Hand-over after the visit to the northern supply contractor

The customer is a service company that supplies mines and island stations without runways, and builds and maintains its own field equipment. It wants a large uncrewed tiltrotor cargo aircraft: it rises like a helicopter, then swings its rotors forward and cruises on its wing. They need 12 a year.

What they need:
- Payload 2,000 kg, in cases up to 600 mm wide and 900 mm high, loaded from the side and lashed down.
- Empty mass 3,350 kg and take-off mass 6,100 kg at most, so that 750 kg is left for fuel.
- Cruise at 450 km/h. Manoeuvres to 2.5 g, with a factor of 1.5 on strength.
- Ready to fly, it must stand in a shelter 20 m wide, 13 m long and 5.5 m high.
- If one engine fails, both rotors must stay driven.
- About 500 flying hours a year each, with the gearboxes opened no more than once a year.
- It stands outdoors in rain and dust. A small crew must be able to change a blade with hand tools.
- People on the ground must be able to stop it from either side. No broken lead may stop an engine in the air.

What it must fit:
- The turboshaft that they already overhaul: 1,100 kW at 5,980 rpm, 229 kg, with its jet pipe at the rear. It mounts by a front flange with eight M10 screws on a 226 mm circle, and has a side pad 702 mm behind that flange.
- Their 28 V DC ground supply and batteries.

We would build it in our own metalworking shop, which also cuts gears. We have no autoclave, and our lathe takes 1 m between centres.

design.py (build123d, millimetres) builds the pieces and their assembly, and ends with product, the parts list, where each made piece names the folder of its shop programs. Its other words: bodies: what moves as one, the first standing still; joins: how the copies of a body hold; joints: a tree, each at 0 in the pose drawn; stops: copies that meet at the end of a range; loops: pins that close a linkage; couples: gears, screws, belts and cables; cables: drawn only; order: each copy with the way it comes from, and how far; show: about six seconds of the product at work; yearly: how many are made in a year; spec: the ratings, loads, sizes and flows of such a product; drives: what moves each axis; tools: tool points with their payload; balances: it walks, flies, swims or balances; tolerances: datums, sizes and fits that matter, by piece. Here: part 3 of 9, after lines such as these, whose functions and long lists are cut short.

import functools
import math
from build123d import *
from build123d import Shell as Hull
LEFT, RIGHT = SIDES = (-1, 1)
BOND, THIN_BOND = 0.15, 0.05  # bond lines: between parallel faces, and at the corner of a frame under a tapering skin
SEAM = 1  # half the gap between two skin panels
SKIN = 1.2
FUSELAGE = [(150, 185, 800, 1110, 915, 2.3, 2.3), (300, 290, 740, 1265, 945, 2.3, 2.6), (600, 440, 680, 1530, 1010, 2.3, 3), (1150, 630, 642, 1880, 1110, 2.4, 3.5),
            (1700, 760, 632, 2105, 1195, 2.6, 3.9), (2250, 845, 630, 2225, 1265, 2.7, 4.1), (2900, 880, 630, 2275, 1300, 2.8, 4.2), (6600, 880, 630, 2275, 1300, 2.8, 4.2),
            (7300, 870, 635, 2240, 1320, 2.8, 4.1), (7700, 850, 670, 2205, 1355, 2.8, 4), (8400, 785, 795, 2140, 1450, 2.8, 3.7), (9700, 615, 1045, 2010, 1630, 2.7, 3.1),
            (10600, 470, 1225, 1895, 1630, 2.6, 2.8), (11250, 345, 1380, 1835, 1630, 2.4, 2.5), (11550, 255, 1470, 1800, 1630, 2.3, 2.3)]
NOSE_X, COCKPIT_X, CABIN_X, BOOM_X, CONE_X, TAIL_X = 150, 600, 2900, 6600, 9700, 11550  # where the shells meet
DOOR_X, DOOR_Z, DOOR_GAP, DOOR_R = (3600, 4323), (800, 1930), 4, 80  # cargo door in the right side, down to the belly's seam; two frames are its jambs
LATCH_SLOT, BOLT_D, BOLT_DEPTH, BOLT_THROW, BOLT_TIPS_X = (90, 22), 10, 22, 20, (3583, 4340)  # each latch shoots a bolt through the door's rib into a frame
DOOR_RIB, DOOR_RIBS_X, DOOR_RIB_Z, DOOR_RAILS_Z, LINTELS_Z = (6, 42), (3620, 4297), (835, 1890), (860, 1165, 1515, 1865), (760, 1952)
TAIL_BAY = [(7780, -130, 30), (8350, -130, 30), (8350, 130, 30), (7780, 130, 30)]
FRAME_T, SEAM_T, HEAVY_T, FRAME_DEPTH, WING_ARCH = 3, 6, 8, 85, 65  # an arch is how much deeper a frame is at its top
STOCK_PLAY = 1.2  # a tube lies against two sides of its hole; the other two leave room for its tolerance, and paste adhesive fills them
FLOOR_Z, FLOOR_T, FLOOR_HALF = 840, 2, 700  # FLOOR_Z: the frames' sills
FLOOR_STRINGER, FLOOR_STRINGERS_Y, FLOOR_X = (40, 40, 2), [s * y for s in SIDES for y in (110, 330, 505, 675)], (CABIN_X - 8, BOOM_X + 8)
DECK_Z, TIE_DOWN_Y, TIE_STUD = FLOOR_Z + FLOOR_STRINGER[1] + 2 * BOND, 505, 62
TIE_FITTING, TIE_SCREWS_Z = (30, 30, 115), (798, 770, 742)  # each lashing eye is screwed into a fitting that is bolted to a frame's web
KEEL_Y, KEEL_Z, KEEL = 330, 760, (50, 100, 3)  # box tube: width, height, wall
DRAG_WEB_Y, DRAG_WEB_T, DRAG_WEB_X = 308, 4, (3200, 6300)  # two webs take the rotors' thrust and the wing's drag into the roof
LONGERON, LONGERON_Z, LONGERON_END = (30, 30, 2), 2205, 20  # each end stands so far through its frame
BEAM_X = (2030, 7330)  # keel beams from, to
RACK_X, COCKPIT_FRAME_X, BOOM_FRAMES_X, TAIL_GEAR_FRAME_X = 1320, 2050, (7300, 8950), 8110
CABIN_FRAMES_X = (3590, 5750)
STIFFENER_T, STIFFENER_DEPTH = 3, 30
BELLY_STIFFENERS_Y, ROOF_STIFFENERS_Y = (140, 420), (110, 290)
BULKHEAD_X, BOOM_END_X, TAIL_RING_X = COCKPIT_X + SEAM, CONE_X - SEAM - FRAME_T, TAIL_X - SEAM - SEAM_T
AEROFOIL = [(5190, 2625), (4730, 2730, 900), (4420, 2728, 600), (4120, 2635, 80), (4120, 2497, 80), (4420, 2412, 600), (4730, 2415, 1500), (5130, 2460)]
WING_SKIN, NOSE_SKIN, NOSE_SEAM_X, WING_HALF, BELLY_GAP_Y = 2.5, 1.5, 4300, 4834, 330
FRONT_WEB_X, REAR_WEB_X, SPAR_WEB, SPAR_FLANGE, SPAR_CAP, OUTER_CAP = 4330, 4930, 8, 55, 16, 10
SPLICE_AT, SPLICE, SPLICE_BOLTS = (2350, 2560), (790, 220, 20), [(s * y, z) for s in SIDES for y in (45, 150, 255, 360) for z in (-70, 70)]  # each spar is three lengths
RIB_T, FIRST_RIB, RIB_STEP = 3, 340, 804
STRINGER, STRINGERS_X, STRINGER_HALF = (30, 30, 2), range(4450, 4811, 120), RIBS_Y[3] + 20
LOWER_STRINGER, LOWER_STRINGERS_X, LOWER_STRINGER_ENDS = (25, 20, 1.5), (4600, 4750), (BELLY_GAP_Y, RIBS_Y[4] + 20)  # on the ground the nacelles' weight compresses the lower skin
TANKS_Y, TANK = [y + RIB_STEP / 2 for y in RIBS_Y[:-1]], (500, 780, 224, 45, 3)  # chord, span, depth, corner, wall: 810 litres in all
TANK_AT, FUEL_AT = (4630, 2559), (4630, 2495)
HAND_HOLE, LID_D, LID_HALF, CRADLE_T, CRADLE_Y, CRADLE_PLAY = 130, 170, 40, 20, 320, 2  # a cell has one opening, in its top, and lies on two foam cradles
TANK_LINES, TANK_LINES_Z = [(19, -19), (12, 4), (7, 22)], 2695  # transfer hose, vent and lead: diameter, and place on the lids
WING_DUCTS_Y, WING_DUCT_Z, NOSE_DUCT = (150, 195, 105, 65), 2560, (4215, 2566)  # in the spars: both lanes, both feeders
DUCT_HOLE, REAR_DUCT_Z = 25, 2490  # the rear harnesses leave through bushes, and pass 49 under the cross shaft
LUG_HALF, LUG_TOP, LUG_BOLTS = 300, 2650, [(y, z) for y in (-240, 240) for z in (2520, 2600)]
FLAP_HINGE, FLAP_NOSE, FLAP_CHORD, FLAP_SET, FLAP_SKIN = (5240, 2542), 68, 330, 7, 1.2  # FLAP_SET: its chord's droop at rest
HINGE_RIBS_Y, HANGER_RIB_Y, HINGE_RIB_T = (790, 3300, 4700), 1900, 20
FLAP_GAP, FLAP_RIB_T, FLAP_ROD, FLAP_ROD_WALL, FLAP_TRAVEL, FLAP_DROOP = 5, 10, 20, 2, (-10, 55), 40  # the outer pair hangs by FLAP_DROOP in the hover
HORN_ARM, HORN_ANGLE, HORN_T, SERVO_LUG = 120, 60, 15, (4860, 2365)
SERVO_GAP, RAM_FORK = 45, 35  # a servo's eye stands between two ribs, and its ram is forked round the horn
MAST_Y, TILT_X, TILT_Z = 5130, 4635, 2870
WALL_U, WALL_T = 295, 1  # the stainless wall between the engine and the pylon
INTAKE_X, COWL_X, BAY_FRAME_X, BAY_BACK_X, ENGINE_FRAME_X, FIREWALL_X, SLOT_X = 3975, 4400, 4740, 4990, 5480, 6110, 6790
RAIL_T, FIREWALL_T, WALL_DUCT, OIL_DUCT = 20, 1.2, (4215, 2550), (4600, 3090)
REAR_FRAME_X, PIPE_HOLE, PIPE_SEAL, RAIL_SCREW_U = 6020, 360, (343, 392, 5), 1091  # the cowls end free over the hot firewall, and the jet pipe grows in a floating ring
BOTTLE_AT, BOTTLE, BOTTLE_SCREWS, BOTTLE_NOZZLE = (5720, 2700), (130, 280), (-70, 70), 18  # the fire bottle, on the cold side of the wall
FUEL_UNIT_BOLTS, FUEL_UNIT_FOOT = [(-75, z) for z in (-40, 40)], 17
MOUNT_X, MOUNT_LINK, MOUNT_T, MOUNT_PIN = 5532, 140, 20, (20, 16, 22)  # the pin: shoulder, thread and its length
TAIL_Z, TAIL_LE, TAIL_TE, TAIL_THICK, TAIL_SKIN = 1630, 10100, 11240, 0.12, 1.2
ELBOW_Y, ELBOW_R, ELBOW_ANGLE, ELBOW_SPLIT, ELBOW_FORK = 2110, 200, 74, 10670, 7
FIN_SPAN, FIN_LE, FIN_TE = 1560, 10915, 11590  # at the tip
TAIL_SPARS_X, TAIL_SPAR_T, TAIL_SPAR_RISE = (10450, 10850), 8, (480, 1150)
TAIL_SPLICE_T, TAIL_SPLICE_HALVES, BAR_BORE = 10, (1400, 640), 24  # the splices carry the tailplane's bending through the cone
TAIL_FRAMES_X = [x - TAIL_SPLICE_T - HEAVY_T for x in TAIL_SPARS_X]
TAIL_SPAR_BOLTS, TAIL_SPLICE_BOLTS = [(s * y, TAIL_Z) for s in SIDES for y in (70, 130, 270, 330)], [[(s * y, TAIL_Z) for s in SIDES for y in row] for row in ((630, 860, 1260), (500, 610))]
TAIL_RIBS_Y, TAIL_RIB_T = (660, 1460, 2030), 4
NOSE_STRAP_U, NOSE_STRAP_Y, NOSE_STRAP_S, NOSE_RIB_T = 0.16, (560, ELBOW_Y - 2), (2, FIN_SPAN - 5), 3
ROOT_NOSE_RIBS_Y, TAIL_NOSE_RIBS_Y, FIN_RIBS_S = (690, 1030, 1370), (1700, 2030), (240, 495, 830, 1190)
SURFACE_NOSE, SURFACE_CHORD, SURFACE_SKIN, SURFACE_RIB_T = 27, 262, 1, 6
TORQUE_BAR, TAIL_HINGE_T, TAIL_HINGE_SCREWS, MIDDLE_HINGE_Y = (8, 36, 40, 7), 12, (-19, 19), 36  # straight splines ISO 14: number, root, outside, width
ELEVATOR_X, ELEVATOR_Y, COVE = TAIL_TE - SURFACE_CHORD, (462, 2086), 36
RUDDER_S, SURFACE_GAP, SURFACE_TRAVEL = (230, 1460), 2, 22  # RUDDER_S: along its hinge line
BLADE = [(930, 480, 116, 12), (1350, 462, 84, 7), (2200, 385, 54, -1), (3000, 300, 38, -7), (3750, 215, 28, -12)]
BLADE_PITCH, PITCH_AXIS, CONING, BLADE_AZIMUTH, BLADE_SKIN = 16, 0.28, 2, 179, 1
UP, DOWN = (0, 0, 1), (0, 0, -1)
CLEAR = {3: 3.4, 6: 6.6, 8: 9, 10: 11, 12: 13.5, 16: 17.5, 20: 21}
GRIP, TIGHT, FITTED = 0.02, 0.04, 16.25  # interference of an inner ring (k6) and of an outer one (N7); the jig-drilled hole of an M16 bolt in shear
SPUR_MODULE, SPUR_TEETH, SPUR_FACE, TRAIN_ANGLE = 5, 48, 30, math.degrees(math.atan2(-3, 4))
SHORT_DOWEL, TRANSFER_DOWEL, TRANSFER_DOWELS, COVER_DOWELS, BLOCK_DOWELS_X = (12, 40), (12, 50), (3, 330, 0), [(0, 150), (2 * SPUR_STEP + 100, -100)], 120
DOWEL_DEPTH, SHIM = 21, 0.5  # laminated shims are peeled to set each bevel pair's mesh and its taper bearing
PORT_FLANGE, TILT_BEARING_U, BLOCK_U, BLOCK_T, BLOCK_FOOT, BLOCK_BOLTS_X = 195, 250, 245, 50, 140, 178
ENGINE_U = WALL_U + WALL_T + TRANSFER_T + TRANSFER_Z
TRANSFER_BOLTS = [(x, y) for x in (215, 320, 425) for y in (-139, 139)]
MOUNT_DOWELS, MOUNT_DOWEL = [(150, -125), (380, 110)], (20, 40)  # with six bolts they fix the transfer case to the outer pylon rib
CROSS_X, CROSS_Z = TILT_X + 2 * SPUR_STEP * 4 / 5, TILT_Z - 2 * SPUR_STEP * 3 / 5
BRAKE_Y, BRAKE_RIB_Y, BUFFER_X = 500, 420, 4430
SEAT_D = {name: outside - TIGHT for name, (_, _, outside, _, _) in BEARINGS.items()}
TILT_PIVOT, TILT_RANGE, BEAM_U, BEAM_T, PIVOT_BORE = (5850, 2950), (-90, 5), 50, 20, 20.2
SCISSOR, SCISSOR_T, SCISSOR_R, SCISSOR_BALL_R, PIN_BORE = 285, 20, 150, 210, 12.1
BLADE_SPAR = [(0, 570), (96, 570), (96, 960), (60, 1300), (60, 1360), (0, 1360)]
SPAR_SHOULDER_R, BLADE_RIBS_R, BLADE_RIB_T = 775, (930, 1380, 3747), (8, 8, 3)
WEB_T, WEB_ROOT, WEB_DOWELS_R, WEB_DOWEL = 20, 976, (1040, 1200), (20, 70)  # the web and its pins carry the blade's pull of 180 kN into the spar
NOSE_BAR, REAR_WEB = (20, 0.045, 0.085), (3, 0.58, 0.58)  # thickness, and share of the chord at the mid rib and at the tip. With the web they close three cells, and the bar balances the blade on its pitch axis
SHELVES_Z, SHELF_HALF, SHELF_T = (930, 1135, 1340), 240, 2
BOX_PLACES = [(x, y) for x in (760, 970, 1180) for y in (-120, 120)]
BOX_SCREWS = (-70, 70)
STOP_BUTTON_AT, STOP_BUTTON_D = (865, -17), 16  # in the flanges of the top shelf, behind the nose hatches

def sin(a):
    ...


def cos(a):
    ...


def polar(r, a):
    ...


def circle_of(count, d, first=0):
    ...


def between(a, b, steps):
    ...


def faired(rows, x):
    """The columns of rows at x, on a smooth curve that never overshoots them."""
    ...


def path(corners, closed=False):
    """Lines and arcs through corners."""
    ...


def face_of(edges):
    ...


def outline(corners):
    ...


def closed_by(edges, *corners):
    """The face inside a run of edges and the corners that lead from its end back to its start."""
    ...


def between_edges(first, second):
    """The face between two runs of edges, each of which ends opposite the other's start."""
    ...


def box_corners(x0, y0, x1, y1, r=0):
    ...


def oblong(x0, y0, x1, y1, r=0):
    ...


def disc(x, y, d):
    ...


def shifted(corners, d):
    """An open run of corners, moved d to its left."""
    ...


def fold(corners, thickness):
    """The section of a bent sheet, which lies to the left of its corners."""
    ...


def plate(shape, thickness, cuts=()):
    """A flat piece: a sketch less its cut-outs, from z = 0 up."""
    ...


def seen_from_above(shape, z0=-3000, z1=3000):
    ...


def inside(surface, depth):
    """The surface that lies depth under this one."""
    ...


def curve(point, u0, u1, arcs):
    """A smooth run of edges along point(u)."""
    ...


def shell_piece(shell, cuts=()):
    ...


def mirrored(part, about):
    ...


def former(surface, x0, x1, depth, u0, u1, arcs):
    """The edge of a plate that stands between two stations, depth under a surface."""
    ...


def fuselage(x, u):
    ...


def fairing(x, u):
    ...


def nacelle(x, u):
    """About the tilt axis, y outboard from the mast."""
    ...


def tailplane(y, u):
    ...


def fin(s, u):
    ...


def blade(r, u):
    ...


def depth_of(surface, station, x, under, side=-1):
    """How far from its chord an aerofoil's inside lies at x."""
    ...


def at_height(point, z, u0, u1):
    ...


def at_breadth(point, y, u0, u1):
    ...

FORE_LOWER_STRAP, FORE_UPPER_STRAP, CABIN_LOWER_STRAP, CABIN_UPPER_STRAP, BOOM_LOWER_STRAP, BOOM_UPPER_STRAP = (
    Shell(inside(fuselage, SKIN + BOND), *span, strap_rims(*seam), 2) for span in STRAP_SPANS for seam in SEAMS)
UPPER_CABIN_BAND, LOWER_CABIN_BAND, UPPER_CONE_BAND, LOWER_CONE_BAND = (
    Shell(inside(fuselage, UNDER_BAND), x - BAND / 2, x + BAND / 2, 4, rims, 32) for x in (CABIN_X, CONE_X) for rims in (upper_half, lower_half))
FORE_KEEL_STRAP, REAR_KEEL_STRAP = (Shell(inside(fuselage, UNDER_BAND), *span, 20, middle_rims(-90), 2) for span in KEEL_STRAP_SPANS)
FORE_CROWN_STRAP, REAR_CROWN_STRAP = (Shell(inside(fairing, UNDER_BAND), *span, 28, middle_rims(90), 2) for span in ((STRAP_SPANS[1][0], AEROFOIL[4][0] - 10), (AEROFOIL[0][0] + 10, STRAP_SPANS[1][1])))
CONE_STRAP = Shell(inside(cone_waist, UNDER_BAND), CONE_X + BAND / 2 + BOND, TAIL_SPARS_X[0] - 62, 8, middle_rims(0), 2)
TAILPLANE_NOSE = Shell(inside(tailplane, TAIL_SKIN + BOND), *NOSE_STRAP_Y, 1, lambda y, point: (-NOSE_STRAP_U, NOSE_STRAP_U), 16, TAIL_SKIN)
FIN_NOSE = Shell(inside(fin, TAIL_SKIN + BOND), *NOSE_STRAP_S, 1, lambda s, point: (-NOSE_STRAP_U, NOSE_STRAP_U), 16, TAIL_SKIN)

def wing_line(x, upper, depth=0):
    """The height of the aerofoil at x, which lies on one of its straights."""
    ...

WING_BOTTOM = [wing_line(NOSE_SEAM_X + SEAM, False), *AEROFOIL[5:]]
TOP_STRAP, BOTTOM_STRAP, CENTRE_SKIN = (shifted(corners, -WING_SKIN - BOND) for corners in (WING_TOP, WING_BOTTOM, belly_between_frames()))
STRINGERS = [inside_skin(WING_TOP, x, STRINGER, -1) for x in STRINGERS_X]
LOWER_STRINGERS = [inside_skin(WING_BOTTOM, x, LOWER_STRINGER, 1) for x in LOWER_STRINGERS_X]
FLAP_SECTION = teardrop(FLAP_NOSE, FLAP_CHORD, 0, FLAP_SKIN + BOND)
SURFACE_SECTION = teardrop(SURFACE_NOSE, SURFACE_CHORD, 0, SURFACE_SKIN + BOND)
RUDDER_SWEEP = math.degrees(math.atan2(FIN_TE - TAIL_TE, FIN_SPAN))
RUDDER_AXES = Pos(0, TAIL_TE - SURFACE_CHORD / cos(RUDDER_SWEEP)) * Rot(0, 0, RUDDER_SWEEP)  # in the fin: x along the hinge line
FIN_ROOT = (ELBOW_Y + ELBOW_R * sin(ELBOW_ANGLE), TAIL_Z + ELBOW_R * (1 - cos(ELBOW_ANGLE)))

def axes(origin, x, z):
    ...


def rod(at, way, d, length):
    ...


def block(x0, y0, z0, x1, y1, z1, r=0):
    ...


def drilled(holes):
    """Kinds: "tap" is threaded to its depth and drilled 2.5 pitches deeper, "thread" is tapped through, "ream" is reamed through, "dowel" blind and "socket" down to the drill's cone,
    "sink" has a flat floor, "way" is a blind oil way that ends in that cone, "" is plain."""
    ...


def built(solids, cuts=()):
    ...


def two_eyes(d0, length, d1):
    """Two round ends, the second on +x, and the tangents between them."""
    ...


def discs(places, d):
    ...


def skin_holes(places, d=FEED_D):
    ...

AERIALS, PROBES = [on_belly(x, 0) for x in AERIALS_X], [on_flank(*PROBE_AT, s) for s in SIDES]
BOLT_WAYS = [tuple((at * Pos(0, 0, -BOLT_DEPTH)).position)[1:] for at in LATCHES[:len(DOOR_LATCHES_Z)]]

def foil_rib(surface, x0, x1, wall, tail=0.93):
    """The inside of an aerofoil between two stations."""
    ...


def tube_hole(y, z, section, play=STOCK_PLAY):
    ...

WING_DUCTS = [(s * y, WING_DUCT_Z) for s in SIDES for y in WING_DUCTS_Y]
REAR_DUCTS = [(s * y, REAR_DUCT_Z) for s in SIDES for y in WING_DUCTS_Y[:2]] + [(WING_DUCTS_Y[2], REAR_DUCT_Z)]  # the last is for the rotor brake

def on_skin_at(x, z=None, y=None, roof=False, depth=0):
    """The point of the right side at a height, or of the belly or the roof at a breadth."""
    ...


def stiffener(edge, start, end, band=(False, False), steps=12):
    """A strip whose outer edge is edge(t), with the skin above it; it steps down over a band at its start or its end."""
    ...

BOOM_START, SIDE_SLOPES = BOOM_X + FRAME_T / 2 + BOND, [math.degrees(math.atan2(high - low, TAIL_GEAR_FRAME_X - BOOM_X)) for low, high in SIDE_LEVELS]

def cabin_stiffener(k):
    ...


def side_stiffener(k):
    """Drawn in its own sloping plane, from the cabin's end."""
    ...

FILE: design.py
def roof_stiffener(k):
    return stiffener(lambda x: on_skin_at(x, y=ROOF_STIFFENERS_Y[k] + STIFFENER_T / 2, roof=True, depth=SKIN + THIN_BOND)[1], BOOM_START, TAIL_GEAR_FRAME_X - BOND, (True, False))


def belly_stiffener(k):
    """Drawn upside down. The inner pair edges the tail gear's bay."""
    return stiffener(lambda x: -on_skin_at(x, y=BELLY_STIFFENERS_Y[k] + STIFFENER_T / 2, depth=SKIN + BOND)[1], BOOM_START, BOOM_FRAMES_X[1] - BOND, (True, False), 24)


COAMINGS_X, COAMING_HALF = (TAIL_BAY[0][0] - 2 * STIFFENER_T, TAIL_BAY[1][0] + STIFFENER_T), BELLY_STIFFENERS_Y[0] - STIFFENER_T / 2 - BOND


def on_keel(x):
    """Square to the belly, which rises here."""
    low, high = (on_skin_at(x + t, y=0, depth=SKIN + 2 * THIN_BOND)[1] for t in (0, STIFFENER_T))
    return Pos(x, 0, low) * Rot(0, -math.degrees(math.atan2(high - low, STIFFENER_T)), 0)


def make_bay_coaming():
    """Across an end of the tail gear's bay."""
    return stiffener(lambda y: -0.2 * (y / COAMING_HALF) ** 4, -COAMING_HALF, COAMING_HALF, steps=4)


def make_cabin_stiffener_a():
    return cabin_stiffener(0)


def make_cabin_stiffener_b():
    return cabin_stiffener(1)


def make_cabin_stiffener_c():
    return cabin_stiffener(2)


def make_cabin_stiffener_d():
    return cabin_stiffener(3)


def make_cabin_stiffener_e():
    return cabin_stiffener(4)


def make_side_stiffener_a():
    return side_stiffener(0)


def make_side_stiffener_b():
    return side_stiffener(1)


def make_side_stiffener_c():
    return side_stiffener(2)


def make_side_stiffener_d():
    return side_stiffener(3)


def make_side_stiffener_e():
    return side_stiffener(4)


def make_roof_stiffener_a():
    return roof_stiffener(0)


def make_roof_stiffener_b():
    return roof_stiffener(1)


def make_belly_stiffener_a():
    return belly_stiffener(0)


def make_belly_stiffener_b():
    return belly_stiffener(1)


def make_door_rib():
    x, (thickness, depth) = DOOR_X[0], DOOR_RIB
    u0, u1 = (at_height(lambda u: fuselage(x, u), z, -90, 90) for z in DOOR_RIB_Z)
    outer, inner = (curve(lambda u: inside(fuselage, under)(x, u), *ends, arcs) for under, ends, arcs in ((SKIN + BOND, (u0, u1), 16), (depth, (u1, u0), 8)))
    return plate(between_edges(outer, inner), thickness, discs(BOLT_WAYS, BOLT_D + 0.5))


def make_door_rail():
    return stiffener(lambda x: 0, DOOR_RIBS_X[0] + DOOR_RIB[0] + BOND, DOOR_RIBS_X[1] - BOND, steps=1)


# Straps and bands that close the fuselage's seams, so that its skins carry shear as one tube
@functools.cache
def make_fore_lower_strap_right():
    return shell_piece(FORE_LOWER_STRAP)


def make_fore_lower_strap_left():
    return mirrored(make_fore_lower_strap_right(), Plane.XZ)


@functools.cache
def make_fore_upper_strap_right():
    return shell_piece(FORE_UPPER_STRAP)


def make_fore_upper_strap_left():
    return mirrored(make_fore_upper_strap_right(), Plane.XZ)


def make_cabin_lower_strap():
    return shell_piece(CABIN_LOWER_STRAP)


def make_cabin_upper_strap():
    return shell_piece(CABIN_UPPER_STRAP)


@functools.cache
def make_boom_lower_strap_right():
    return shell_piece(BOOM_LOWER_STRAP)


def make_boom_lower_strap_left():
    return mirrored(make_boom_lower_strap_right(), Plane.XZ)


@functools.cache
def make_boom_upper_strap_right():
    return shell_piece(BOOM_UPPER_STRAP)


def make_boom_upper_strap_left():
    return mirrored(make_boom_upper_strap_right(), Plane.XZ)


def make_fore_keel_strap():
    return shell_piece(FORE_KEEL_STRAP)


def make_rear_keel_strap():
    return shell_piece(REAR_KEEL_STRAP, drilled(skin_holes(AERIALS[2:])))


def make_fore_crown_strap():
    return shell_piece(FORE_CROWN_STRAP)


def make_rear_crown_strap():
    return shell_piece(REAR_CROWN_STRAP)


def make_cone_strap():
    return shell_piece(CONE_STRAP)


def make_upper_cabin_band():
    return shell_piece(UPPER_CABIN_BAND)


def make_lower_cabin_band():
    return shell_piece(LOWER_CABIN_BAND)


def make_upper_cone_band():
    return shell_piece(UPPER_CONE_BAND)


def make_lower_cone_band():
    return shell_piece(LOWER_CONE_BAND)


def box_tube(section, length):
    w, h, wall = section
    return plate(oblong(-w / 2, -h / 2, w / 2, h / 2), length, [oblong(wall - w / 2, wall - h / 2, w / 2 - wall, h / 2 - wall)])


def round_tube(d, wall, length):
    return plate(disc(0, 0, d), length, [disc(0, 0, d - 2 * wall)])


def make_keel_beam():
    return box_tube(KEEL, BEAM_X[1] - BEAM_X[0])


def make_longeron():
    return box_tube(LONGERON, BOOM_X - CABIN_X + 2 * LONGERON_END)


TIE_FRAMES = [(CABIN_FRAMES_X[0], FRAME_T, -1), (FRONT_WEB_X, HEAVY_T, -1), (REAR_WEB_X, HEAVY_T, 1), (CABIN_FRAMES_X[1] + FRAME_T, FRAME_T, 1)]  # the face, the thickness and the side of the fitting
TIE_DOWNS_X = [x + way * TIE_FITTING[0] / 2 for x, _, way in TIE_FRAMES]
TIE_DOWNS, TIE_FOOT = [(x, s * TIE_DOWN_Y) for x in TIE_DOWNS_X for s in SIDES], FLOOR_Z + BOND - TIE_FITTING[2]
TIE_FITTING_HOLES = [((0, 0, TIE_FITTING[2]), DOWN, 10, 23, "tap")] + [((TIE_FITTING[0] / 2, 0, z - TIE_FOOT), (-1, 0, 0), 10, TIE_FITTING[0], "thread") for z in TIE_SCREWS_Z]


def make_tie_down_fitting():
    w, h, length = TIE_FITTING
    return built([block(-w / 2, -h / 2, 0, w / 2, h / 2, length)], drilled(TIE_FITTING_HOLES))


def make_cargo_floor():
    return plate(oblong(FLOOR_X[0], -FLOOR_HALF, FLOOR_X[1], FLOOR_HALF, 20), FLOOR_T, discs(TIE_DOWNS, CLEAR[10]))


FLOOR_STRINGER_HOLES = [((0, FLOOR_STRINGER[1] / 2, x - FLOOR_X[0]), (0, -1, 0), CLEAR[10], FLOOR_STRINGER[1], "") for x in TIE_DOWNS_X]


def make_floor_stringer():
    return built([box_tube(FLOOR_STRINGER, FLOOR_X[1] - FLOOR_X[0])], drilled(FLOOR_STRINGER_HOLES))


def make_drag_web():
    """It is bonded under the fairing and the wing and along a longeron, and its slots bear on the frames."""
    def under(surface, x, depth):
        point = lambda u: inside(surface, depth)(x, u)
        return point(at_breadth(point, DRAG_WEB_Y + DRAG_WEB_T / 2, 45, 90))[1]
    (x0, x1), foot = DRAG_WEB_X, LONGERON_Z - LONGERON[1] / 2
    front, rear = (curve(lambda x: (x, under(fairing, x, SKIN + BOND)), *ends, 32) for ends in ((x0, 4090), (5220, x1)))
    wing = shifted(CENTRE_SKIN, -BOND)
    middle = path([tuple(front[-1] @ 1)[:2], (4090, 2470, 30), (wing[0][0] - 20, wing[0][1] - 4), *wing, (5220, 2425, 30), tuple(rear[0] @ 0)[:2]])
    slots = [oblong(x - BOND, foot - 1, x + t + BOND, top) for x, t, top in (*((x, FRAME_T, under(fuselage, x, 0) + 4) for x in CABIN_FRAMES_X), (FRONT_WEB_X, HEAVY_T, 2356), (REAR_WEB_X - HEAVY_T, HEAVY_T, 2356))]
    windows = discs([(3780, 2330), (5560, 2330)], 150) + discs([(3990, 2360), (5350, 2360)], 190) + discs([(x, 2305) for x in (4190, 4500, 4760, 5100)], 100)
    return plate(closed_by(front + middle + rear, (x1, foot), (x0, foot)), DRAG_WEB_T, slots + windows)


SHELF = [(-SHELF_HALF, -30), (-SHELF_HALF, 0, 3), (SHELF_HALF, 0, 3), (SHELF_HALF, -30)]
SHELF_X = (BULKHEAD_X + SEAM_T + BOND, RACK_X - BOND)
SHELF_HOLES = [((y, SHELF_T, x + dx - SHELF_X[0]), (0, -1, 0), CLEAR[6], SHELF_T, "") for x, y in BOX_PLACES for dx in BOX_SCREWS]
SHELF_HOLES += [((s * (SHELF_HALF + SHELF_T), STOP_BUTTON_AT[1], STOP_BUTTON_AT[0] - SHELF_X[0]), (-s, 0, 0), STOP_BUTTON_D + 0.5, SHELF_T, "") for s in SIDES]


def make_rack_shelf():
    return built([plate(fold(SHELF, SHELF_T), SHELF_X[1] - SHELF_X[0])], drilled(SHELF_HOLES))


# Wing structure
def spar_section(web, way, cap):
    """An extruded channel whose flanges lie under the skins; way is the side they point to."""
    toe, back = web + way * (SPAR_FLANGE + (way < 0) * 3), web + way * SPAR_WEB
    top, bottom = (lambda x, d, upper=upper: wing_line(x, upper, WING_SKIN + BOND + d) for upper in (True, False))
    return [top(web, 0), top(toe, 0), top(toe, cap), top(back, cap), bottom(back, cap), bottom(toe, cap), bottom(toe, 0), bottom(web, 0)]


RIB_U = BLOCK_U + BLOCK_T / 2
PYLON_RIBS_Y = [s * (MAST_Y + way * RIB_U) for s in SIDES for way in (-1, 1)]
FRONT_SPAR_HALF, REAR_SPAR_HALF = MAST_Y - BLOCK_U + 30, MAST_Y + WALL_U - BOND
RIB_BOLTS_Z, HINGE_BOLTS_Z, BEAM_BOLTS_Z = (2523, 2563, 2603), (2495, 2625), (2500, 2565, 2630)
# Two hardened pins take the shear at each joint of a pylon rib and a spar, and the screws between them only clamp. The front ones see 80 kN at peak torque and 3.75 g, 400 MPa on the web
SPAR_PINS_Z, FRONT_PIN, REAR_PIN = (2482, 2644), (25, 50), MOUNT_DOWEL
HANGERS_Y = [s * y for s in SIDES for y in (*HINGE_RIBS_Y, HANGER_RIB_Y)] + [BRAKE_RIB_Y]
SERVO_RIBS_Y = [s * (y + HINGE_RIB_T / 2 + SERVO_GAP + HORN_T / 2) for y in HINGE_RIBS_Y[:2] for s in SIDES]
RIB_SCREWS_Y = [*HANGERS_Y, *SERVO_RIBS_Y, BRAKE_Y]
BEAMS_Y = [s * MAST_Y + way * (BEAM_U + BEAM_T / 2) for s in SIDES for way in (-1, 1)]

SPLICE_PLACES = [(s * SPLICE_AT[0] + y, SPLICE_AT[1] + z) for s in SIDES for y, z in SPLICE_BOLTS]
WEB_HOLES = [(y, z, FITTED, "") for y, z in LUG_BOLTS + SPLICE_PLACES]
# A spar: its web, the way of its flanges, its half span, its holes
FRONT_SPAR = (FRONT_WEB_X, -1, FRONT_SPAR_HALF, WEB_HOLES + [(y, z, DUCT_HOLE, "") for y, z in WING_DUCTS] + [(y, z, CLEAR[12], "") for y in PYLON_RIBS_Y[::2] for z in RIB_BOLTS_Z]
              + [(y, z, FRONT_PIN[0], "ream") for y in PYLON_RIBS_Y[::2] for z in SPAR_PINS_Z])
REAR_SPAR = (REAR_WEB_X, 1, REAR_SPAR_HALF, WEB_HOLES + [(y, z, DUCT_HOLE, "") for y, z in REAR_DUCTS] + [(y, z, CLEAR[12], "") for y in PYLON_RIBS_Y for z in RIB_BOLTS_Z]
             + [(y, z, REAR_PIN[0], "ream") for y in PYLON_RIBS_Y for z in SPAR_PINS_Z]
             + [(y, z, CLEAR[10], "") for y in RIB_SCREWS_Y for z in HINGE_BOLTS_Z] + [(y, z, CLEAR[12], "") for y in BEAMS_Y for z in BEAM_BOLTS_Z])


def spar_length(web, way, half, holes, side=0):
    """The section, both ends and the holes of a spar's middle length, or of the one on this side."""
    z0, z1 = sorted((-side * (SPLICE_AT[0] + SEAM), -side * half)) if side else (-SPLICE_AT[0], SPLICE_AT[0])
    return spar_section(web, way, OUTER_CAP if side else SPAR_CAP), z0, z1, [((web, z, -y), (way, 0, 0), d, SPAR_WEB, kind) for y, z, d, kind in holes if z0 < -y < z1]


def spar(*sizes):
    section, z0, z1, holes = spar_length(*sizes)
    return built([seen_from_above(outline(section), z0, z1)], drilled(holes))


def make_front_spar():
    return spar(*FRONT_SPAR)


def make_front_spar_left():
    return spar(*FRONT_SPAR, LEFT)


def make_front_spar_right():
    return spar(*FRONT_SPAR, RIGHT)


def make_rear_spar():
    return spar(*REAR_SPAR)


def make_rear_spar_left():
    return spar(*REAR_SPAR, LEFT)


def make_rear_spar_right():
    return spar(*REAR_SPAR, RIGHT)


SPLICE_HOLES = [((y, z, SPLICE[2]), DOWN, FITTED, SPLICE[2], "") for y, z in SPLICE_BOLTS]


def make_spar_splice():
    shape = oblong(-SPLICE[0] / 2, -SPLICE[1] / 2, SPLICE[0] / 2, SPLICE[1] / 2, 20)
    return built([plate(shape, SPLICE[2], discs([(s * y, 0) for s in SIDES for y in (205, 310)], 80))], drilled(SPLICE_HOLES))


def wing_box(gap):
    """The room between the spars: its upper corners from the rear, its lower ones from the front."""
    line, ends = shifted(AEROFOIL, WING_SKIN + BOND), [(REAR_WEB_X - gap, True), (FRONT_WEB_X + gap, True), (FRONT_WEB_X + gap, False), (REAR_WEB_X - gap, False)]
    a, b, c, d = (wing_line(x, upper, WING_SKIN + BOND) for x, upper in ends)
    return [a, *line[1:3], b], [c, *line[5:7], d]


def make_centre_stringer():
    return box_tube(STRINGER, 2 * STRINGER_HALF)


OUTER_STRINGER = WING_HALF - 2 * SEAM - STRINGER_HALF - BOND


def make_outer_stringer():
    return box_tube(STRINGER, OUTER_STRINGER)


LOWER_STRINGER_LENGTH = LOWER_STRINGER_ENDS[1] - LOWER_STRINGER_ENDS[0]


def make_lower_stringer():
    return box_tube(LOWER_STRINGER, LOWER_STRINGER_LENGTH)


def lower_notches(fore, aft):
    """They pass the lower stringers, with so much play ahead and behind."""
    w, h, _ = LOWER_STRINGER
    return [at * oblong(-w / 2 - fore, -h, w / 2 + aft, h / 2 + BOND) for at in LOWER_STRINGERS]


def make_wing_rib():
    top, bottom = wing_box(BOND)
    notches = [at * oblong(-STRINGER[0] / 2 - BOND, -STRINGER[1] / 2 - BOND, STRINGER[0] / 2 + STOCK_PLAY, STRINGER[1]) for at in STRINGERS]
    duct = oblong(TANK_AT[0] - 33, TANK_LINES_Z - 14, TANK_AT[0] + 31, TANK_LINES_Z + 14, 13)
    return plate(outline(top + bottom), RIB_T, [*discs([(x, TANK_AT[1]) for x in (4450, TANK_AT[0], 4810)], 140), *notches, *lower_notches(BOND, STOCK_PLAY), duct])


def make_nose_rib():
    line, toe, notch = shifted(AEROFOIL, WING_SKIN + BOND), FRONT_WEB_X - SPAR_FLANGE - 5, SPAR_CAP + 4
    (_, high), (_, low), web = wing_line(toe, True, WING_SKIN + BOND), wing_line(toe, False, WING_SKIN + BOND), FRONT_WEB_X - SPAR_WEB - BOND
    return plate(outline([(web, high - notch), (toe, high - notch), (toe, high), *line[3:5], (toe, low), (toe, low + notch), (web, low + notch)]), RIB_T, [disc(*NOSE_DUCT, 90)])


def make_fuel_tank():
    chord, span, depth, radius, wall = TANK
    with BuildPart() as piece:
        Box(chord, span, depth)
        fillet(piece.edges(), radius)
        offset(amount=-wall, mode=Mode.SUBTRACT)
        add(rod((0, 0, 0), UP, HAND_HOLE, depth), mode=Mode.SUBTRACT)
    return piece.part


def make_tank_cradle():
    chord, _, depth, radius, _ = TANK
    (x, z), under = TANK_AT, WING_SKIN + BOND
    fore, aft, floor, lip = x - chord / 2 - BOND, x + chord / 2 + BOND, z - depth / 2 - BOND, z - depth / 2 + radius + 5
    belly = outline([(4300, 2600), wing_line(4300, False, under), *shifted(AEROFOIL, under)[5:7], wing_line(4950, False, under), (4950, 2600)])
    seat = outline([(fore, floor, radius + BOND), (aft, floor, radius + BOND), (aft, 2700), (fore, 2700)])
    return plate((belly & oblong(fore + 12, 2300, aft - 12, lip)).face(), CRADLE_T, [seat, *lower_notches(CRADLE_PLAY, CRADLE_PLAY)])


TRAIN = Pos(TILT_X, TILT_Z) * Rot(0, 0, TRAIN_ANGLE)  # the transfer case, in x and z
TRAIN_BOLTS, TRAIN_DOWELS = ([tuple((TRAIN * Pos(*p)).position)[:2] for p in places] for places in (TRANSFER_BOLTS, MOUNT_DOWELS))
RIB_TOP, RIB_POCKET, MOUNT_AT = TILT_Z - BLOCK_FOOT, 20, (MOUNT_X, TILT_Z + MOUNT_LINK)
BAY_BEAM, BAY_BEAM_AT, BAY_BEAM_BOLTS = (130, 80), (4460, 2510), [(x, z) for x in (-45, 45) for z in (-21, 21)]
BAY_BOLTS, FUEL_BOLTS = ([(at[0] + x, at[1] + z) for x, z in bolts] for at, bolts in ((BAY_BEAM_AT, BAY_BEAM_BOLTS), (FUEL_AT, FUEL_UNIT_BOLTS)))


def spar_joint(x, way, pin):
    """The holes in a pylon rib's end."""
    return [((x, z, BLOCK_T / 2), (way, 0, 0), 12, 22, "tap") for z in RIB_BOLTS_Z] + [((x, z, BLOCK_T / 2), (way, 0, 0), pin[0], pin[1] - SPAR_WEB, "dowel") for z in SPAR_PINS_Z]


def face_holes(places, d, kind):
    return [((x, z, BLOCK_T), DOWN, d, BLOCK_T, kind) for x, z in places]


RIB_HOLES = ([((TILT_X + s * BLOCK_BOLTS_X, RIB_TOP, BLOCK_T / 2), (0, -1, 0), 20, 40, "tap") for s in SIDES] + spar_joint(REAR_WEB_X, -1, REAR_PIN) + face_holes(BAY_BOLTS, CLEAR[16], "")
             + [((TILT_X + s * BLOCK_DOWELS_X, RIB_TOP, BLOCK_T / 2), (0, -1, 0), SHORT_DOWEL[0], DOWEL_DEPTH, "dowel") for s in SIDES])
PYLON_RIB_HOLES = RIB_HOLES + spar_joint(FRONT_WEB_X, 1, FRONT_PIN)
ENGINE_RIB_HOLES = RIB_HOLES + face_holes(TRAIN_BOLTS + FUEL_BOLTS, 12, "thread") + face_holes(TRAIN_DOWELS, MOUNT_DOWEL[0], "ream") + face_holes([MOUNT_AT], MOUNT_PIN[1], "thread")
PYLON_RIB_POCKETS = [box_corners(4395, 2572, 4640, 2672, 14), box_corners(4652, 2572, 4878, 2672, 14), box_corners(4756, 2444, 4878, 2558, 14)]
ENGINE_RIB_POCKETS = [box_corners(4348, 2572, 4652, 2672, 14), box_corners(4756, 2444, 4866, 2542, 14), box_corners(4750, 2592, 4878, 2672, 14)]


def pylon_rib(tail, windows, pockets, holes):
    top, bottom = wing_box(0)
    shape = outline([*tail, (TILT_X - 228, RIB_TOP), (FRONT_WEB_X, top[-1][1]), *bottom])
    recesses = [seen_from_above(outline(corners), z, z + RIB_POCKET) for corners in pockets for z in (0, BLOCK_T - RIB_POCKET)]
    return built([plate(shape, BLOCK_T, map(outline, windows))], [*recesses, *drilled(holes)])


def make_pylon_rib():
    return pylon_rib([wing_box(0)[0][0], (TILT_X + 228, RIB_TOP)], [box_corners(4545, 2440, 4742, 2558, 14)], PYLON_RIB_POCKETS, PYLON_RIB_HOLES)


def make_engine_rib():
    """The outer pylon rib rises behind its pillow block to take the whole fixed gearbox, and reaches aft over the rear spar to the engine's link."""
    (x, z), foot = MOUNT_AT, TILT_X + 218
    tail = [(REAR_WEB_X, 2700, 11), (5085, 2700, 40), (x + 28, z - 22, 22), (x + 28, z + 28, 22), (foot, 2885, 24), (foot, RIB_TOP, 11)]
    windows = [box_corners(4590, 2445, 4740, 2555, 14), [(4985, 2892, 11), (5105, 2738, 11), (5190, 2928, 11)], [(5140, 2756, 11), (5510, 2992, 11), (5222, 2936, 11)]]
    return pylon_rib(tail, windows, ENGINE_RIB_POCKETS, ENGINE_RIB_HOLES)


MOUNT_LINK_HOLES = [((x, 0, MOUNT_T), DOWN, MOUNT_PIN[0] + 0.1, MOUNT_T, "ream") for x in (0, MOUNT_LINK)]


def make_engine_link():
    return built([plate(two_eyes(44, MOUNT_LINK, 44), MOUNT_T)], drilled(MOUNT_LINK_HOLES))


BAY_BEAM_HOLES = ([((BUFFER_X - BAY_BEAM_AT[0], BAY_BEAM[1] / 2, BLOCK_U), (0, -1, 0), CLEAR[12], BAY_BEAM[1], "")]
                  + [((x, z, end), way, 16, 33, "tap") for x, z in BAY_BEAM_BOLTS for end, way in ((0, UP), (2 * BLOCK_U, DOWN))])


def make_bay_beam():
    """It ties both pylon ribs, and carries the down stop and the front ends of the pivot beams."""
    w, h = BAY_BEAM
    return built([plate(oblong(-w / 2, -h / 2, w / 2, h / 2), 2 * BLOCK_U)], drilled(BAY_BEAM_HOLES))


def make_bay_skin():
    return plate(fold(WING_BOTTOM, WING_SKIN), REAR_SPAR_HALF - WING_HALF - SEAM)


HANGER_EDGE_HOLES = [((REAR_WEB_X + SPAR_WEB, z, HINGE_RIB_T / 2), (1, 0, 0), 10, 16, "tap") for z in HINGE_BOLTS_Z]
HINGE_RIB_HOLES = [((*FLAP_HINGE, HINGE_RIB_T), DOWN, FLAP_ROD + 0.1, HINGE_RIB_T, "ream"), ((*SERVO_LUG, HINGE_RIB_T), DOWN, PIN_BORE, HINGE_RIB_T, "ream")]
SERVO_RIB_HOLES = [((x, z, HORN_T / 2), *rest) for (x, z, _), *rest in HANGER_EDGE_HOLES] + [((*SERVO_LUG, HORN_T), DOWN, PIN_BORE, HORN_T, "ream")]
SERVO_ARM = [(5146, 2464, 7), (5146, 2432, 8), (SERVO_LUG[0] - 19, SERVO_LUG[1] + 13, 14), (SERVO_LUG[0] - 14, SERVO_LUG[1] - 19, 14), (5174, 2395, 20)]


def hanger(tail, holes, thickness=HINGE_RIB_T, bore=SEAT_D["Hanger bearing"]):
    """A rib behind the rear spar that carries a bearing of the cross shaft."""
    web, toe, under = REAR_WEB_X + SPAR_WEB, REAR_WEB_X + SPAR_FLANGE + 10, WING_SKIN + BOND
    corners = [(web, 2648), (web, 2468), (toe, 2468, 7), wing_line(toe, False, under), wing_line(5125, False, under), *tail, wing_line(5125, True, under), wing_line(toe, True, under), (toe - 8, 2648, 7)]
    return built([seen_from_above(outline(corners), 0, thickness)], [rod((CROSS_X, CROSS_Z, 0), UP, bore, thickness), rod((5085, 2503, 0), UP, 40, thickness), *drilled(holes)])


def make_hanger_rib():
    return hanger([], HANGER_EDGE_HOLES)


def make_hinge_rib():
    """It also holds the flaperons' rod, and reaches forward under the wing to their servo."""
    x, z = FLAP_HINGE
    return hanger([*SERVO_ARM, (5174, 2490, 30), (x + 32, z - 28, 24), (x + 32, z + 28, 24)], HANGER_EDGE_HOLES + HINGE_RIB_HOLES)


def make_servo_rib():
    """The second cheek of a servo's eye."""
    return hanger([*SERVO_ARM, (5174, 2480, 30)], SERVO_RIB_HOLES, HORN_T, 104)


def make_flaperon_rod():
    return round_tube(FLAP_ROD, FLAP_ROD_WALL, HINGE_RIBS_Y[-1] - HINGE_RIBS_Y[0] + HINGE_RIB_T)


def surface_rib(section, skin):
    """The inside of a control surface, short of its trailing edge."""
    line = shifted(section, skin + BOND)
    cut = [(a[0] + (b[0] - a[0]) * 0.08, a[1] + (b[1] - a[1]) * 0.08) for a, b in ((line[0], line[1]), (line[3], line[2]))]
    return outline([cut[0], *line[1:3], cut[1]])


HORN_AT = polar(HORN_ARM, FLAP_SET - HORN_ANGLE)
FLAP_RIB_HOLES = [((0, 0, FLAP_RIB_T), DOWN, FLAP_ROD + 3, FLAP_RIB_T, "ream")]
FLAP_HORN_HOLES = [((0, 0, HORN_T), DOWN, FLAP_ROD + 3, HORN_T, "ream"), ((*HORN_AT, HORN_T), DOWN, PIN_BORE, HORN_T, "ream")]
LEVER_HOLES = [((HORN_ARM, 0, HORN_T), DOWN, PIN_BORE, HORN_T, "ream")]


def make_flaperon_rib():
    return built([plate(surface_rib(FLAP_SECTION, FLAP_SKIN), FLAP_RIB_T, [disc(75, 0, 70), disc(155, 0, 44)])], drilled(FLAP_RIB_HOLES))


def make_flaperon_horn():
    shape = outline(FLAP_SECTION).fuse(Rot(0, 0, FLAP_SET - HORN_ANGLE) * two_eyes(100, HORN_ARM, 32)).clean()
    return built([plate(shape, HORN_T, [disc(110, 0, 56)])], drilled(FLAP_HORN_HOLES))


# Nacelle structure
PIVOT_BEAM_HOLES = [((REAR_WEB_X, z, BEAM_T / 2), (-1, 0, 0), 12, 20, "tap") for z in BEAM_BOLTS_Z] + [((*TILT_PIVOT, BEAM_T), DOWN, PIVOT_BORE, BEAM_T, "ream")]


def make_pivot_beam():
    """It holds the tilt actuator, rides over the rear spar and reaches under the pylon to the bay beam."""
    web, (x, z) = REAR_WEB_X, TILT_PIVOT
    corners = [(4360, 2450, 15), (4420, 2432, 60), (4730, 2427, 300), (web, 2447), (web, 2692, 8), (5000, 2692, 200), (x + 48, z - 38, 30), (x + 48, z + 42, 30),
               (4842, 2880, 20), (4842, 2663, 190), (4620, 2663, 60), (4545, 2595, 60), (4360, 2595, 25)]
    windows = [tube_hole(*BAY_BEAM_AT, BAY_BEAM), disc(FUEL_AT[0] + 15, FUEL_AT[1] + 35, 110), disc(4790, 2535, 100), disc(5130, 2811, 90), disc(5280, 2839, 80), disc(5420, 2865, 65), disc(5550, 2890, 50)]
    return built([plate(outline(corners), BEAM_T, windows)], drilled(PIVOT_BEAM_HOLES))


def make_nacelle_wall():
    """The nacelle's spine and fire bulkhead, between the engine bay and the pylon. Its ducts are packed with fire sealant."""
    x0, x1 = INTAKE_X + SEAM, FIREWALL_X - FIREWALL_T - BOND
    high = lambda x: inside(nacelle, SKIN + 3 * BOND)(x, 90)[1]
    top, bottom = (curve(lambda x: (x, TILT_Z + way * high(x)), a, b, 64) for way, a, b in ((1, x1, x0), (-1, x0, x1)))
    shape = between_edges(top, bottom)
    return plate(shape, WALL_T, [disc(TILT_X, TILT_Z, 100), disc(CROSS_X, CROSS_Z, 60), *discs(TRAIN_BOLTS + FUEL_BOLTS, CLEAR[12]), *discs([WALL_DUCT, OIL_DUCT, FUEL_AT], 60), *discs(BAY_BOLTS, 28),
                                 *discs([*TRAIN_DOWELS, MOUNT_AT], MOUNT_DOWEL[0] + 0.5), disc(MOUNT_X, TILT_Z, 36),
                                 disc(*BOTTLE_AT, BOTTLE_NOZZLE + 1), *discs([(BOTTLE_AT[0] + x, BOTTLE_AT[1]) for x in BOTTLE_SCREWS], CLEAR[6])])


def bay_frame(x, u0, u1, edge, notch=True):
    """A half ring, from the wall round to the wall."""
    def run(depth):
        point = lambda u: inside(nacelle, depth)(x, u)
        return at_breadth(point, edge, u0 - 40, u0 + 40), at_breadth(point, edge, u1 - 40, u1 + 40)
    outer, inner = former(nacelle, x, x + FRAME_T, SKIN + BOND, *run(SKIN + 1), 24), curve(lambda u: inside(nacelle, 48)(x, u), *run(48)[::-1], 12)
    shape = between_edges(outer, inner)
    keep = oblong(edge, -600, 1300, 600) if u0 < 0 else oblong(-400, -600, edge, 600)
    return plate((shape & keep).face(), FRAME_T, [rail_slot(x)] if notch else [])


def rail_slot(x):
    return oblong(nacelle(x, 0)[0] - 26, -RAIL_T / 2 - BOND, 1300, RAIL_T / 2 + BOND)


def make_cowl_frame():
    return bay_frame(COWL_X, -90, 90, WALL_U + WALL_T + BOND, False)


def make_bay_frame():
    return bay_frame(BAY_FRAME_X, -90, 90, WALL_U + WALL_T + BOND)


def make_engine_frame():
    return bay_frame(ENGINE_FRAME_X, -90, 90, WALL_U + WALL_T + BOND)


def make_inboard_frame():
    return bay_frame(ENGINE_FRAME_X, 90, 270, WALL_U - BOND, False)


def make_rear_bay_frame():
    return bay_frame(REAR_FRAME_X, -90, 90, WALL_U + WALL_T + BOND)


def make_rear_inboard_frame():
    return bay_frame(REAR_FRAME_X, 90, 270, WALL_U - BOND, False)


def make_bay_back():
    """Closes the nacelle behind the pylon, with a slot for the tilt actuator and a notch for the engine rib."""
    x, edge, sill = BAY_BACK_X, WALL_U - BOND, -120
    point = lambda u: inside(nacelle, SKIN + BOND)(x, u)
    edges = former(nacelle, x, x + FRAME_T, SKIN + BOND, at_breadth(point, edge, 80, 130), at_height(point, sill, 170, 230), 16)
    return plate(closed_by(edges, ((edges[0] @ 0).X, sill)), FRAME_T, [oblong(-75, sill - 50, 75, 400, 40), oblong(BLOCK_U - 3, sill - 50, WALL_U + 50, 50, 6)])


def make_firewall():
    x = FIREWALL_X - FIREWALL_T
    shape = face_of(former(nacelle, x, FIREWALL_X, SKIN + BOND, 0, 360, 48))
    return plate(shape, FIREWALL_T, [disc(ENGINE_U, 0, PIPE_HOLE), disc(920, 0, 240), disc(RAIL_SCREW_U, 0, CLEAR[6])])  # the jet draws the bay's cooling air through the second hole


RAIL_HOLES = [((FIREWALL_X - FIREWALL_T, RAIL_SCREW_U, RAIL_T / 2), (-1, 0, 0), 6, 18, "tap")]


def make_bay_rail():
    """The longeron along the open side."""
    x0, x1 = BAY_FRAME_X, FIREWALL_X - FIREWALL_T
    outer, inner = (curve(lambda x: (x, nacelle(x, 0)[0] - depth), a, b, 24) for depth, a, b in ((SKIN + BOND, x0, x1), (25.6, x1, x0)))
    return built([plate(between_edges(outer, inner), RAIL_T)], drilled(RAIL_HOLES))


# Tail structure
ELEVATOR_LUGS_Y = [s * y for s in SIDES for y in (ELEVATOR_Y[0] - SURFACE_GAP - TAIL_HINGE_T / 2, ELEVATOR_Y[1] + SURFACE_GAP + TAIL_HINGE_T / 2)] + [s * MIDDLE_HINGE_Y for s in SIDES]
RUDDER_LUGS_S = (RUDDER_S[0] - SURFACE_GAP - TAIL_HINGE_T, RUDDER_S[1] + SURFACE_GAP)


def pin_holes(places, thickness):
    return [((y, z, thickness), DOWN, PIN_BORE, thickness, "ream") for y, z in places]


TAIL_FRAME_HOLES = pin_holes(TAIL_SPAR_BOLTS, HEAVY_T)
TAIL_SPAR_HOLES = [pin_holes([at for at in TAIL_SPAR_BOLTS + row if at[0] > 0], TAIL_SPAR_T) for row in TAIL_SPLICE_BOLTS]
TAIL_SPLICE_HOLES = [pin_holes(TAIL_SPAR_BOLTS + row, TAIL_SPLICE_T) for row in TAIL_SPLICE_BOLTS]
TAIL_SPLICE_HOLES[1] += [((y, TAIL_Z + z, TAIL_SPLICE_T), DOWN, CLEAR[6], TAIL_SPLICE_T, "") for y in ELEVATOR_LUGS_Y if abs(y) < TAIL_SPLICE_HALVES[1] for z in TAIL_HINGE_SCREWS]


def tail_spar(x, rise, bend, cuts=()):
    """One plate from the middle of the tail cone, round the elbow and up the fin; bend is its half depth in the elbow."""
    half = lambda surface, s: min(depth_of(surface, s, x + dx, TAIL_SKIN + BOND) for dx in (0, TAIL_SPAR_T))
    up_fin = lambda s, h: (FIN_ROOT[0] + s * cos(ELBOW_ANGLE) - h * sin(ELBOW_ANGLE), FIN_ROOT[1] + s * sin(ELBOW_ANGLE) + h * cos(ELBOW_ANGLE))
    knee = lambda h: (ELBOW_Y + (ELBOW_R - h) * math.tan(math.radians(ELBOW_ANGLE / 2)), TAIL_Z + h, ELBOW_R - h - 1)
    side = lambda way: [(1, TAIL_Z + way * half(tailplane, 0)), (ELBOW_Y - 60, TAIL_Z + way * half(tailplane, 0)), (ELBOW_Y - 10, TAIL_Z + way * bend), knee(way * bend), up_fin(10, way * bend),
                        *(up_fin(s, way * half(fin, s)) for s in between(60, rise, 10))]
    holes = [disc(y, TAIL_Z, bend) for y in between(560, 1960, 7) if abs(y - TAIL_RIBS_Y[0]) > 50 and abs(y - TAIL_RIBS_Y[1]) > 50]
    return plate(outline(side(-1) + side(1)[::-1]), TAIL_SPAR_T, [*holes, *cuts, disc(*up_fin(45, 0), 30)])


def make_front_tail_spar():
    return tail_spar(TAIL_SPARS_X[0], TAIL_SPAR_RISE[0], 50, discs([at[:2] for at, *_ in TAIL_SPAR_HOLES[0]], PIN_BORE))


def hinge_screw_holes(y0, y1):
    return discs([(y, TAIL_Z + z) for y in ELEVATOR_LUGS_Y if y0 < y < y1 for z in TAIL_HINGE_SCREWS], CLEAR[6])


def make_rear_tail_spar():
    return tail_spar(TAIL_SPARS_X[1], TAIL_SPAR_RISE[1], 37, discs([at[:2] for at, *_ in TAIL_SPAR_HOLES[1]], PIN_BORE) + hinge_screw_holes(0, ELBOW_Y))


def tail_splice(k, cuts=()):
    reach, half = TAIL_SPLICE_HALVES[k], min(depth_of(tailplane, 0, TAIL_SPARS_X[k] - dx, TAIL_SKIN + BOND) for dx in (0, TAIL_SPLICE_T))
    side = [(-reach, 24, 10), (-520, half), (520, half), (reach, 24, 10)]
    return built([plate(Pos(0, TAIL_Z) * outline(side + [(y, -h, *r) for y, h, *r in side[::-1]]), TAIL_SPLICE_T, cuts)], drilled(TAIL_SPLICE_HOLES[k]))


def make_front_tail_splice():
    return tail_splice(0, discs([(s * y, TAIL_Z) for s in SIDES for y in (760, 960)], 50))


def make_rear_tail_splice():
    return tail_splice(1)


def make_tailplane_rib():
    point = lambda u: inside(tailplane, TAIL_SKIN + BOND)(0, u)
    u0, u1 = (at_breadth(point, x, 0.2, 1) for x in (TAIL_SPARS_X[0] + TAIL_SPAR_T + 2 * BOND, TAIL_SPARS_X[1]))
    top, bottom = curve(point, -u1, -u0, 3), curve(point, u0, u1, 3)
    return plate(between_edges(top, bottom), TAIL_RIB_T, discs([(10560, 0), (10720, 0)], 60))


def make_tailplane_nose_strap():
    return shell_piece(TAILPLANE_NOSE)


def make_fin_nose_strap():
    return shell_piece(FIN_NOSE)


def nose_rib(surface, at, spar, holes):
    """From behind the nose strap to a spar's face, with so many lightening holes."""
    point = lambda u: inside(surface, TAIL_SKIN + BOND)(at + NOSE_RIB_T, u)
    u0, u1 = NOSE_STRAP_U + 0.02, at_breadth(point, spar + 3, 0.2, 1)
    top, bottom = (former(surface, at, at + NOSE_RIB_T, TAIL_SKIN + BOND, *ends, 6) for ends in ((-u1, -u0), (u0, u1)))
    windows = [disc(x, 0, depth_of(surface, at, x, 0)) for x in between(point(u0)[0], spar, holes + 1)[1:-1]]
    return plate((between_edges(top, bottom) & oblong(0, -200, spar - BOND, 200)).face(), NOSE_RIB_T, windows)


def make_root_nose_rib():
    return nose_rib(tailplane, 0, TAIL_SPARS_X[0] - TAIL_SPLICE_T, 2)


def make_tail_nose_rib():
    return nose_rib(tailplane, 0, TAIL_SPARS_X[0], 2)


def make_fin_rib_a():
    return nose_rib(fin, FIN_RIBS_S[0], TAIL_SPARS_X[0], 1)


def make_fin_rib_b():
    return nose_rib(fin, FIN_RIBS_S[1], TAIL_SPARS_X[1], 4)


def make_fin_rib_c():
    return nose_rib(fin, FIN_RIBS_S[2], TAIL_SPARS_X[1], 2)


def make_fin_rib_d():
    s = FIN_RIBS_S[3]
    return nose_rib(fin, s, RUDDER_AXES.position.Y + s * math.tan(math.radians(RUDDER_SWEEP)) - (LUG_REACH + TAIL_SPAR_T) / cos(RUDDER_SWEEP), 3)


LUG_REACH = ELEVATOR_X - TAIL_SPARS_X[1] - TAIL_SPAR_T
TAIL_BUSH_SEAT, RUDDER_SERVO_BOLTS = TORQUE_BAR[2] + 4, (-45, -80)
TAIL_HINGE_HOLES = ([((-LUG_REACH, z, TAIL_HINGE_T / 2), (1, 0, 0), 6, 16, "tap") for z in TAIL_HINGE_SCREWS]
                    + [((x, 0, TAIL_HINGE_T), DOWN, CLEAR[6], TAIL_HINGE_T, "") for x in RUDDER_SERVO_BOLTS])
FIN_SPAR_S = (80, FIN_SPAN - 60)


def make_fin_spar():
    def half(s):
        points = [(RUDDER_AXES * Pos(s, -LUG_REACH - dx)).position for dx in (0, TAIL_SPAR_T)]
        return min(depth_of(fin, p.X, p.Y, TAIL_SKIN + BOND) for p in points)
    places = between(*FIN_SPAR_S, 6)
    holes = discs([(s, 0) for s in between(330, 1330, 10)], 44) + discs([(s + TAIL_HINGE_T / 2, z) for s in RUDDER_LUGS_S for z in TAIL_HINGE_SCREWS], CLEAR[6])
    return plate(outline([(s, -half(s)) for s in places] + [(s, half(s)) for s in places[::-1]]), TAIL_SPAR_T, holes)


def make_tail_hinge():
    return built([plate(outline([(-LUG_REACH, -28), (28, -28, 27), (28, 28, 27), (-LUG_REACH, 28)]), TAIL_HINGE_T, [disc(0, 0, TAIL_BUSH_SEAT)])], drilled(TAIL_HINGE_HOLES))


def bar_section(play=0):
    """The corners of the splined torque bar, or of a hole for it."""
    count, root, outside, width = TORQUE_BAR
    r0, r1, half = root / 2 + play, outside / 2 + play, width / 2 + play
    a0, a1 = (math.degrees(math.asin(half / r)) for r in (r0, r1))
    return [polar(r, k * 360 / count + a) for k in range(count) for r, a in ((r0, -a0), (r1, -a1), (r1, 0), (r1, a1), (r0, a0), (r0, 180 / count))]


def make_surface_rib():
    return plate(surface_rib(SURFACE_SECTION, SURFACE_SKIN), SURFACE_RIB_T, [outline(bar_section(BOND)), disc(70, 0, 22)])


ELEVATOR_BAR, SOCKET_DEPTH = 2 * max(ELEVATOR_LUGS_Y) + TAIL_HINGE_T, 30  # a rudder's bar reaches so far into its servo
BAR_HOLLOW = circle_of(TORQUE_BAR[0], BAR_BORE)


def make_elevator_bar():
    return plate(outline(bar_section()), ELEVATOR_BAR, [outline(BAR_HOLLOW)])


def make_rudder_bar():
    return plate(outline(bar_section()), RUDDER_LUGS_S[1] + TAIL_HINGE_T - RUDDER_LUGS_S[0] + SOCKET_DEPTH, [outline(BAR_HOLLOW)])


def make_elevator_lever():
    return built([plate(two_eyes(68, HORN_ARM, 32), HORN_T, [Rot(0, 0, 90) * outline(bar_section(BOND))])], drilled(LEVER_HOLES))


ELEVATOR_SERVO_AT = (ELEVATOR_X - 395, TAIL_Z - HORN_ARM)
SERVO_BRACKET_HOLES = [((*ELEVATOR_SERVO_AT, HORN_T), DOWN, PIN_BORE, HORN_T, "ream")]


def make_servo_bracket():
    x0, x1, (x, z) = TAIL_FRAMES_X[0] + HEAVY_T + BOND, TAIL_FRAMES_X[1] - BOND, ELEVATOR_SERVO_AT
    low = [faired(FUSELAGE, at)[1] + 12 for at in (x0, x1)]
    return built([plate(outline([(x0, low[0]), (x1, low[1]), (x1, low[1] + 90), (x + 14, z + 24, 20), (x - 26, z + 24, 20), (x0, low[0] + 90)]), HORN_T, [disc(x + 20, z - 130, 120)])], drilled(SERVO_BRACKET_HOLES))


# Blade structure: ribs drawn looking outward along a left-hand blade
def blade_rib(k, cuts=()):
    r, t = BLADE_RIBS_R[k], BLADE_RIB_T[k]
    return plate(foil_rib(blade, r, r + t, BLADE_SKIN, 0.94), t, cuts)


def make_blade_root_rib():
    return blade_rib(0, [disc(0, 0, BLADE_SPAR[1][0] + 2 * BOND)])


def make_blade_mid_rib():
    return blade_rib(1, [oblong(-300, -300, WEB_T / 2 + BOND, 300)])


def make_blade_nose_rib():
    return blade_rib(1, [oblong(-WEB_T / 2 - BOND, -300, 500, 300)])


def make_blade_tip_rib():
    return blade_rib(2)


def blade_strip(start, end, thickness, steps):
    """What fills the blade along a line of its plan. Paste adhesive fills the wedge that the section leaves at its edges."""
    length, run = math.dist(start, end), (Vector(*end) - Vector(*start)).normalized()
    height = lambda t, way, side: depth_of(blade, start[0] + t * run.X, start[1] + t * run.Y + way * thickness / 2, BLADE_SKIN + BOND, side)
    edge = lambda side, pick: [(t, pick(height(t, way, side) for way in (-1, 0, 1))) for t in between(0, length, steps)]
    return outline(edge(1, max) + edge(-1, min)[::-1])


def chord_line(thickness, *shares):
    """From the mid rib to the tip rib."""
    ends = (BLADE_RIBS_R[1] + BLADE_RIB_T[1] + 0.6, BLADE_RIBS_R[2] - 0.6)
    return *((r, (share - PITCH_AXIS) * faired(BLADE, r)[0]) for r, share in zip(ends, shares)), thickness


BLADE_WEB_HOLES = [((r, 0, WEB_T), DOWN, WEB_DOWEL[0], WEB_T, "ream") for r in WEB_DOWELS_R]


def make_blade_web():
    return built([plate(Pos(WEB_ROOT, 0) * blade_strip((WEB_ROOT, 0), (BLADE_RIBS_R[2] - BOND, 0), WEB_T, 28), WEB_T)], drilled(BLADE_WEB_HOLES))

def make_nose_bar():
    return plate(blade_strip(*chord_line(*NOSE_BAR), 28), NOSE_BAR[0])


def make_rear_web():
    return plate(blade_strip(*chord_line(*REAR_WEB), 28), REAR_WEB[0])


# Gearboxes. The bevel apex is the origin, the wheel's shaft runs along z, and the pinion comes in along +y.
PORTS = [axes((0, 0, 0), DOWN, (0, way, 0)) for way in (1, -1)]
CASE_SEAT, CASE_BARREL, CASE_WALL, CASE_FLANGE, CROSS_BARREL, PORT_BORE, SEAT_RELIEF = -120, 312, 10, 26, 260, 190, 72
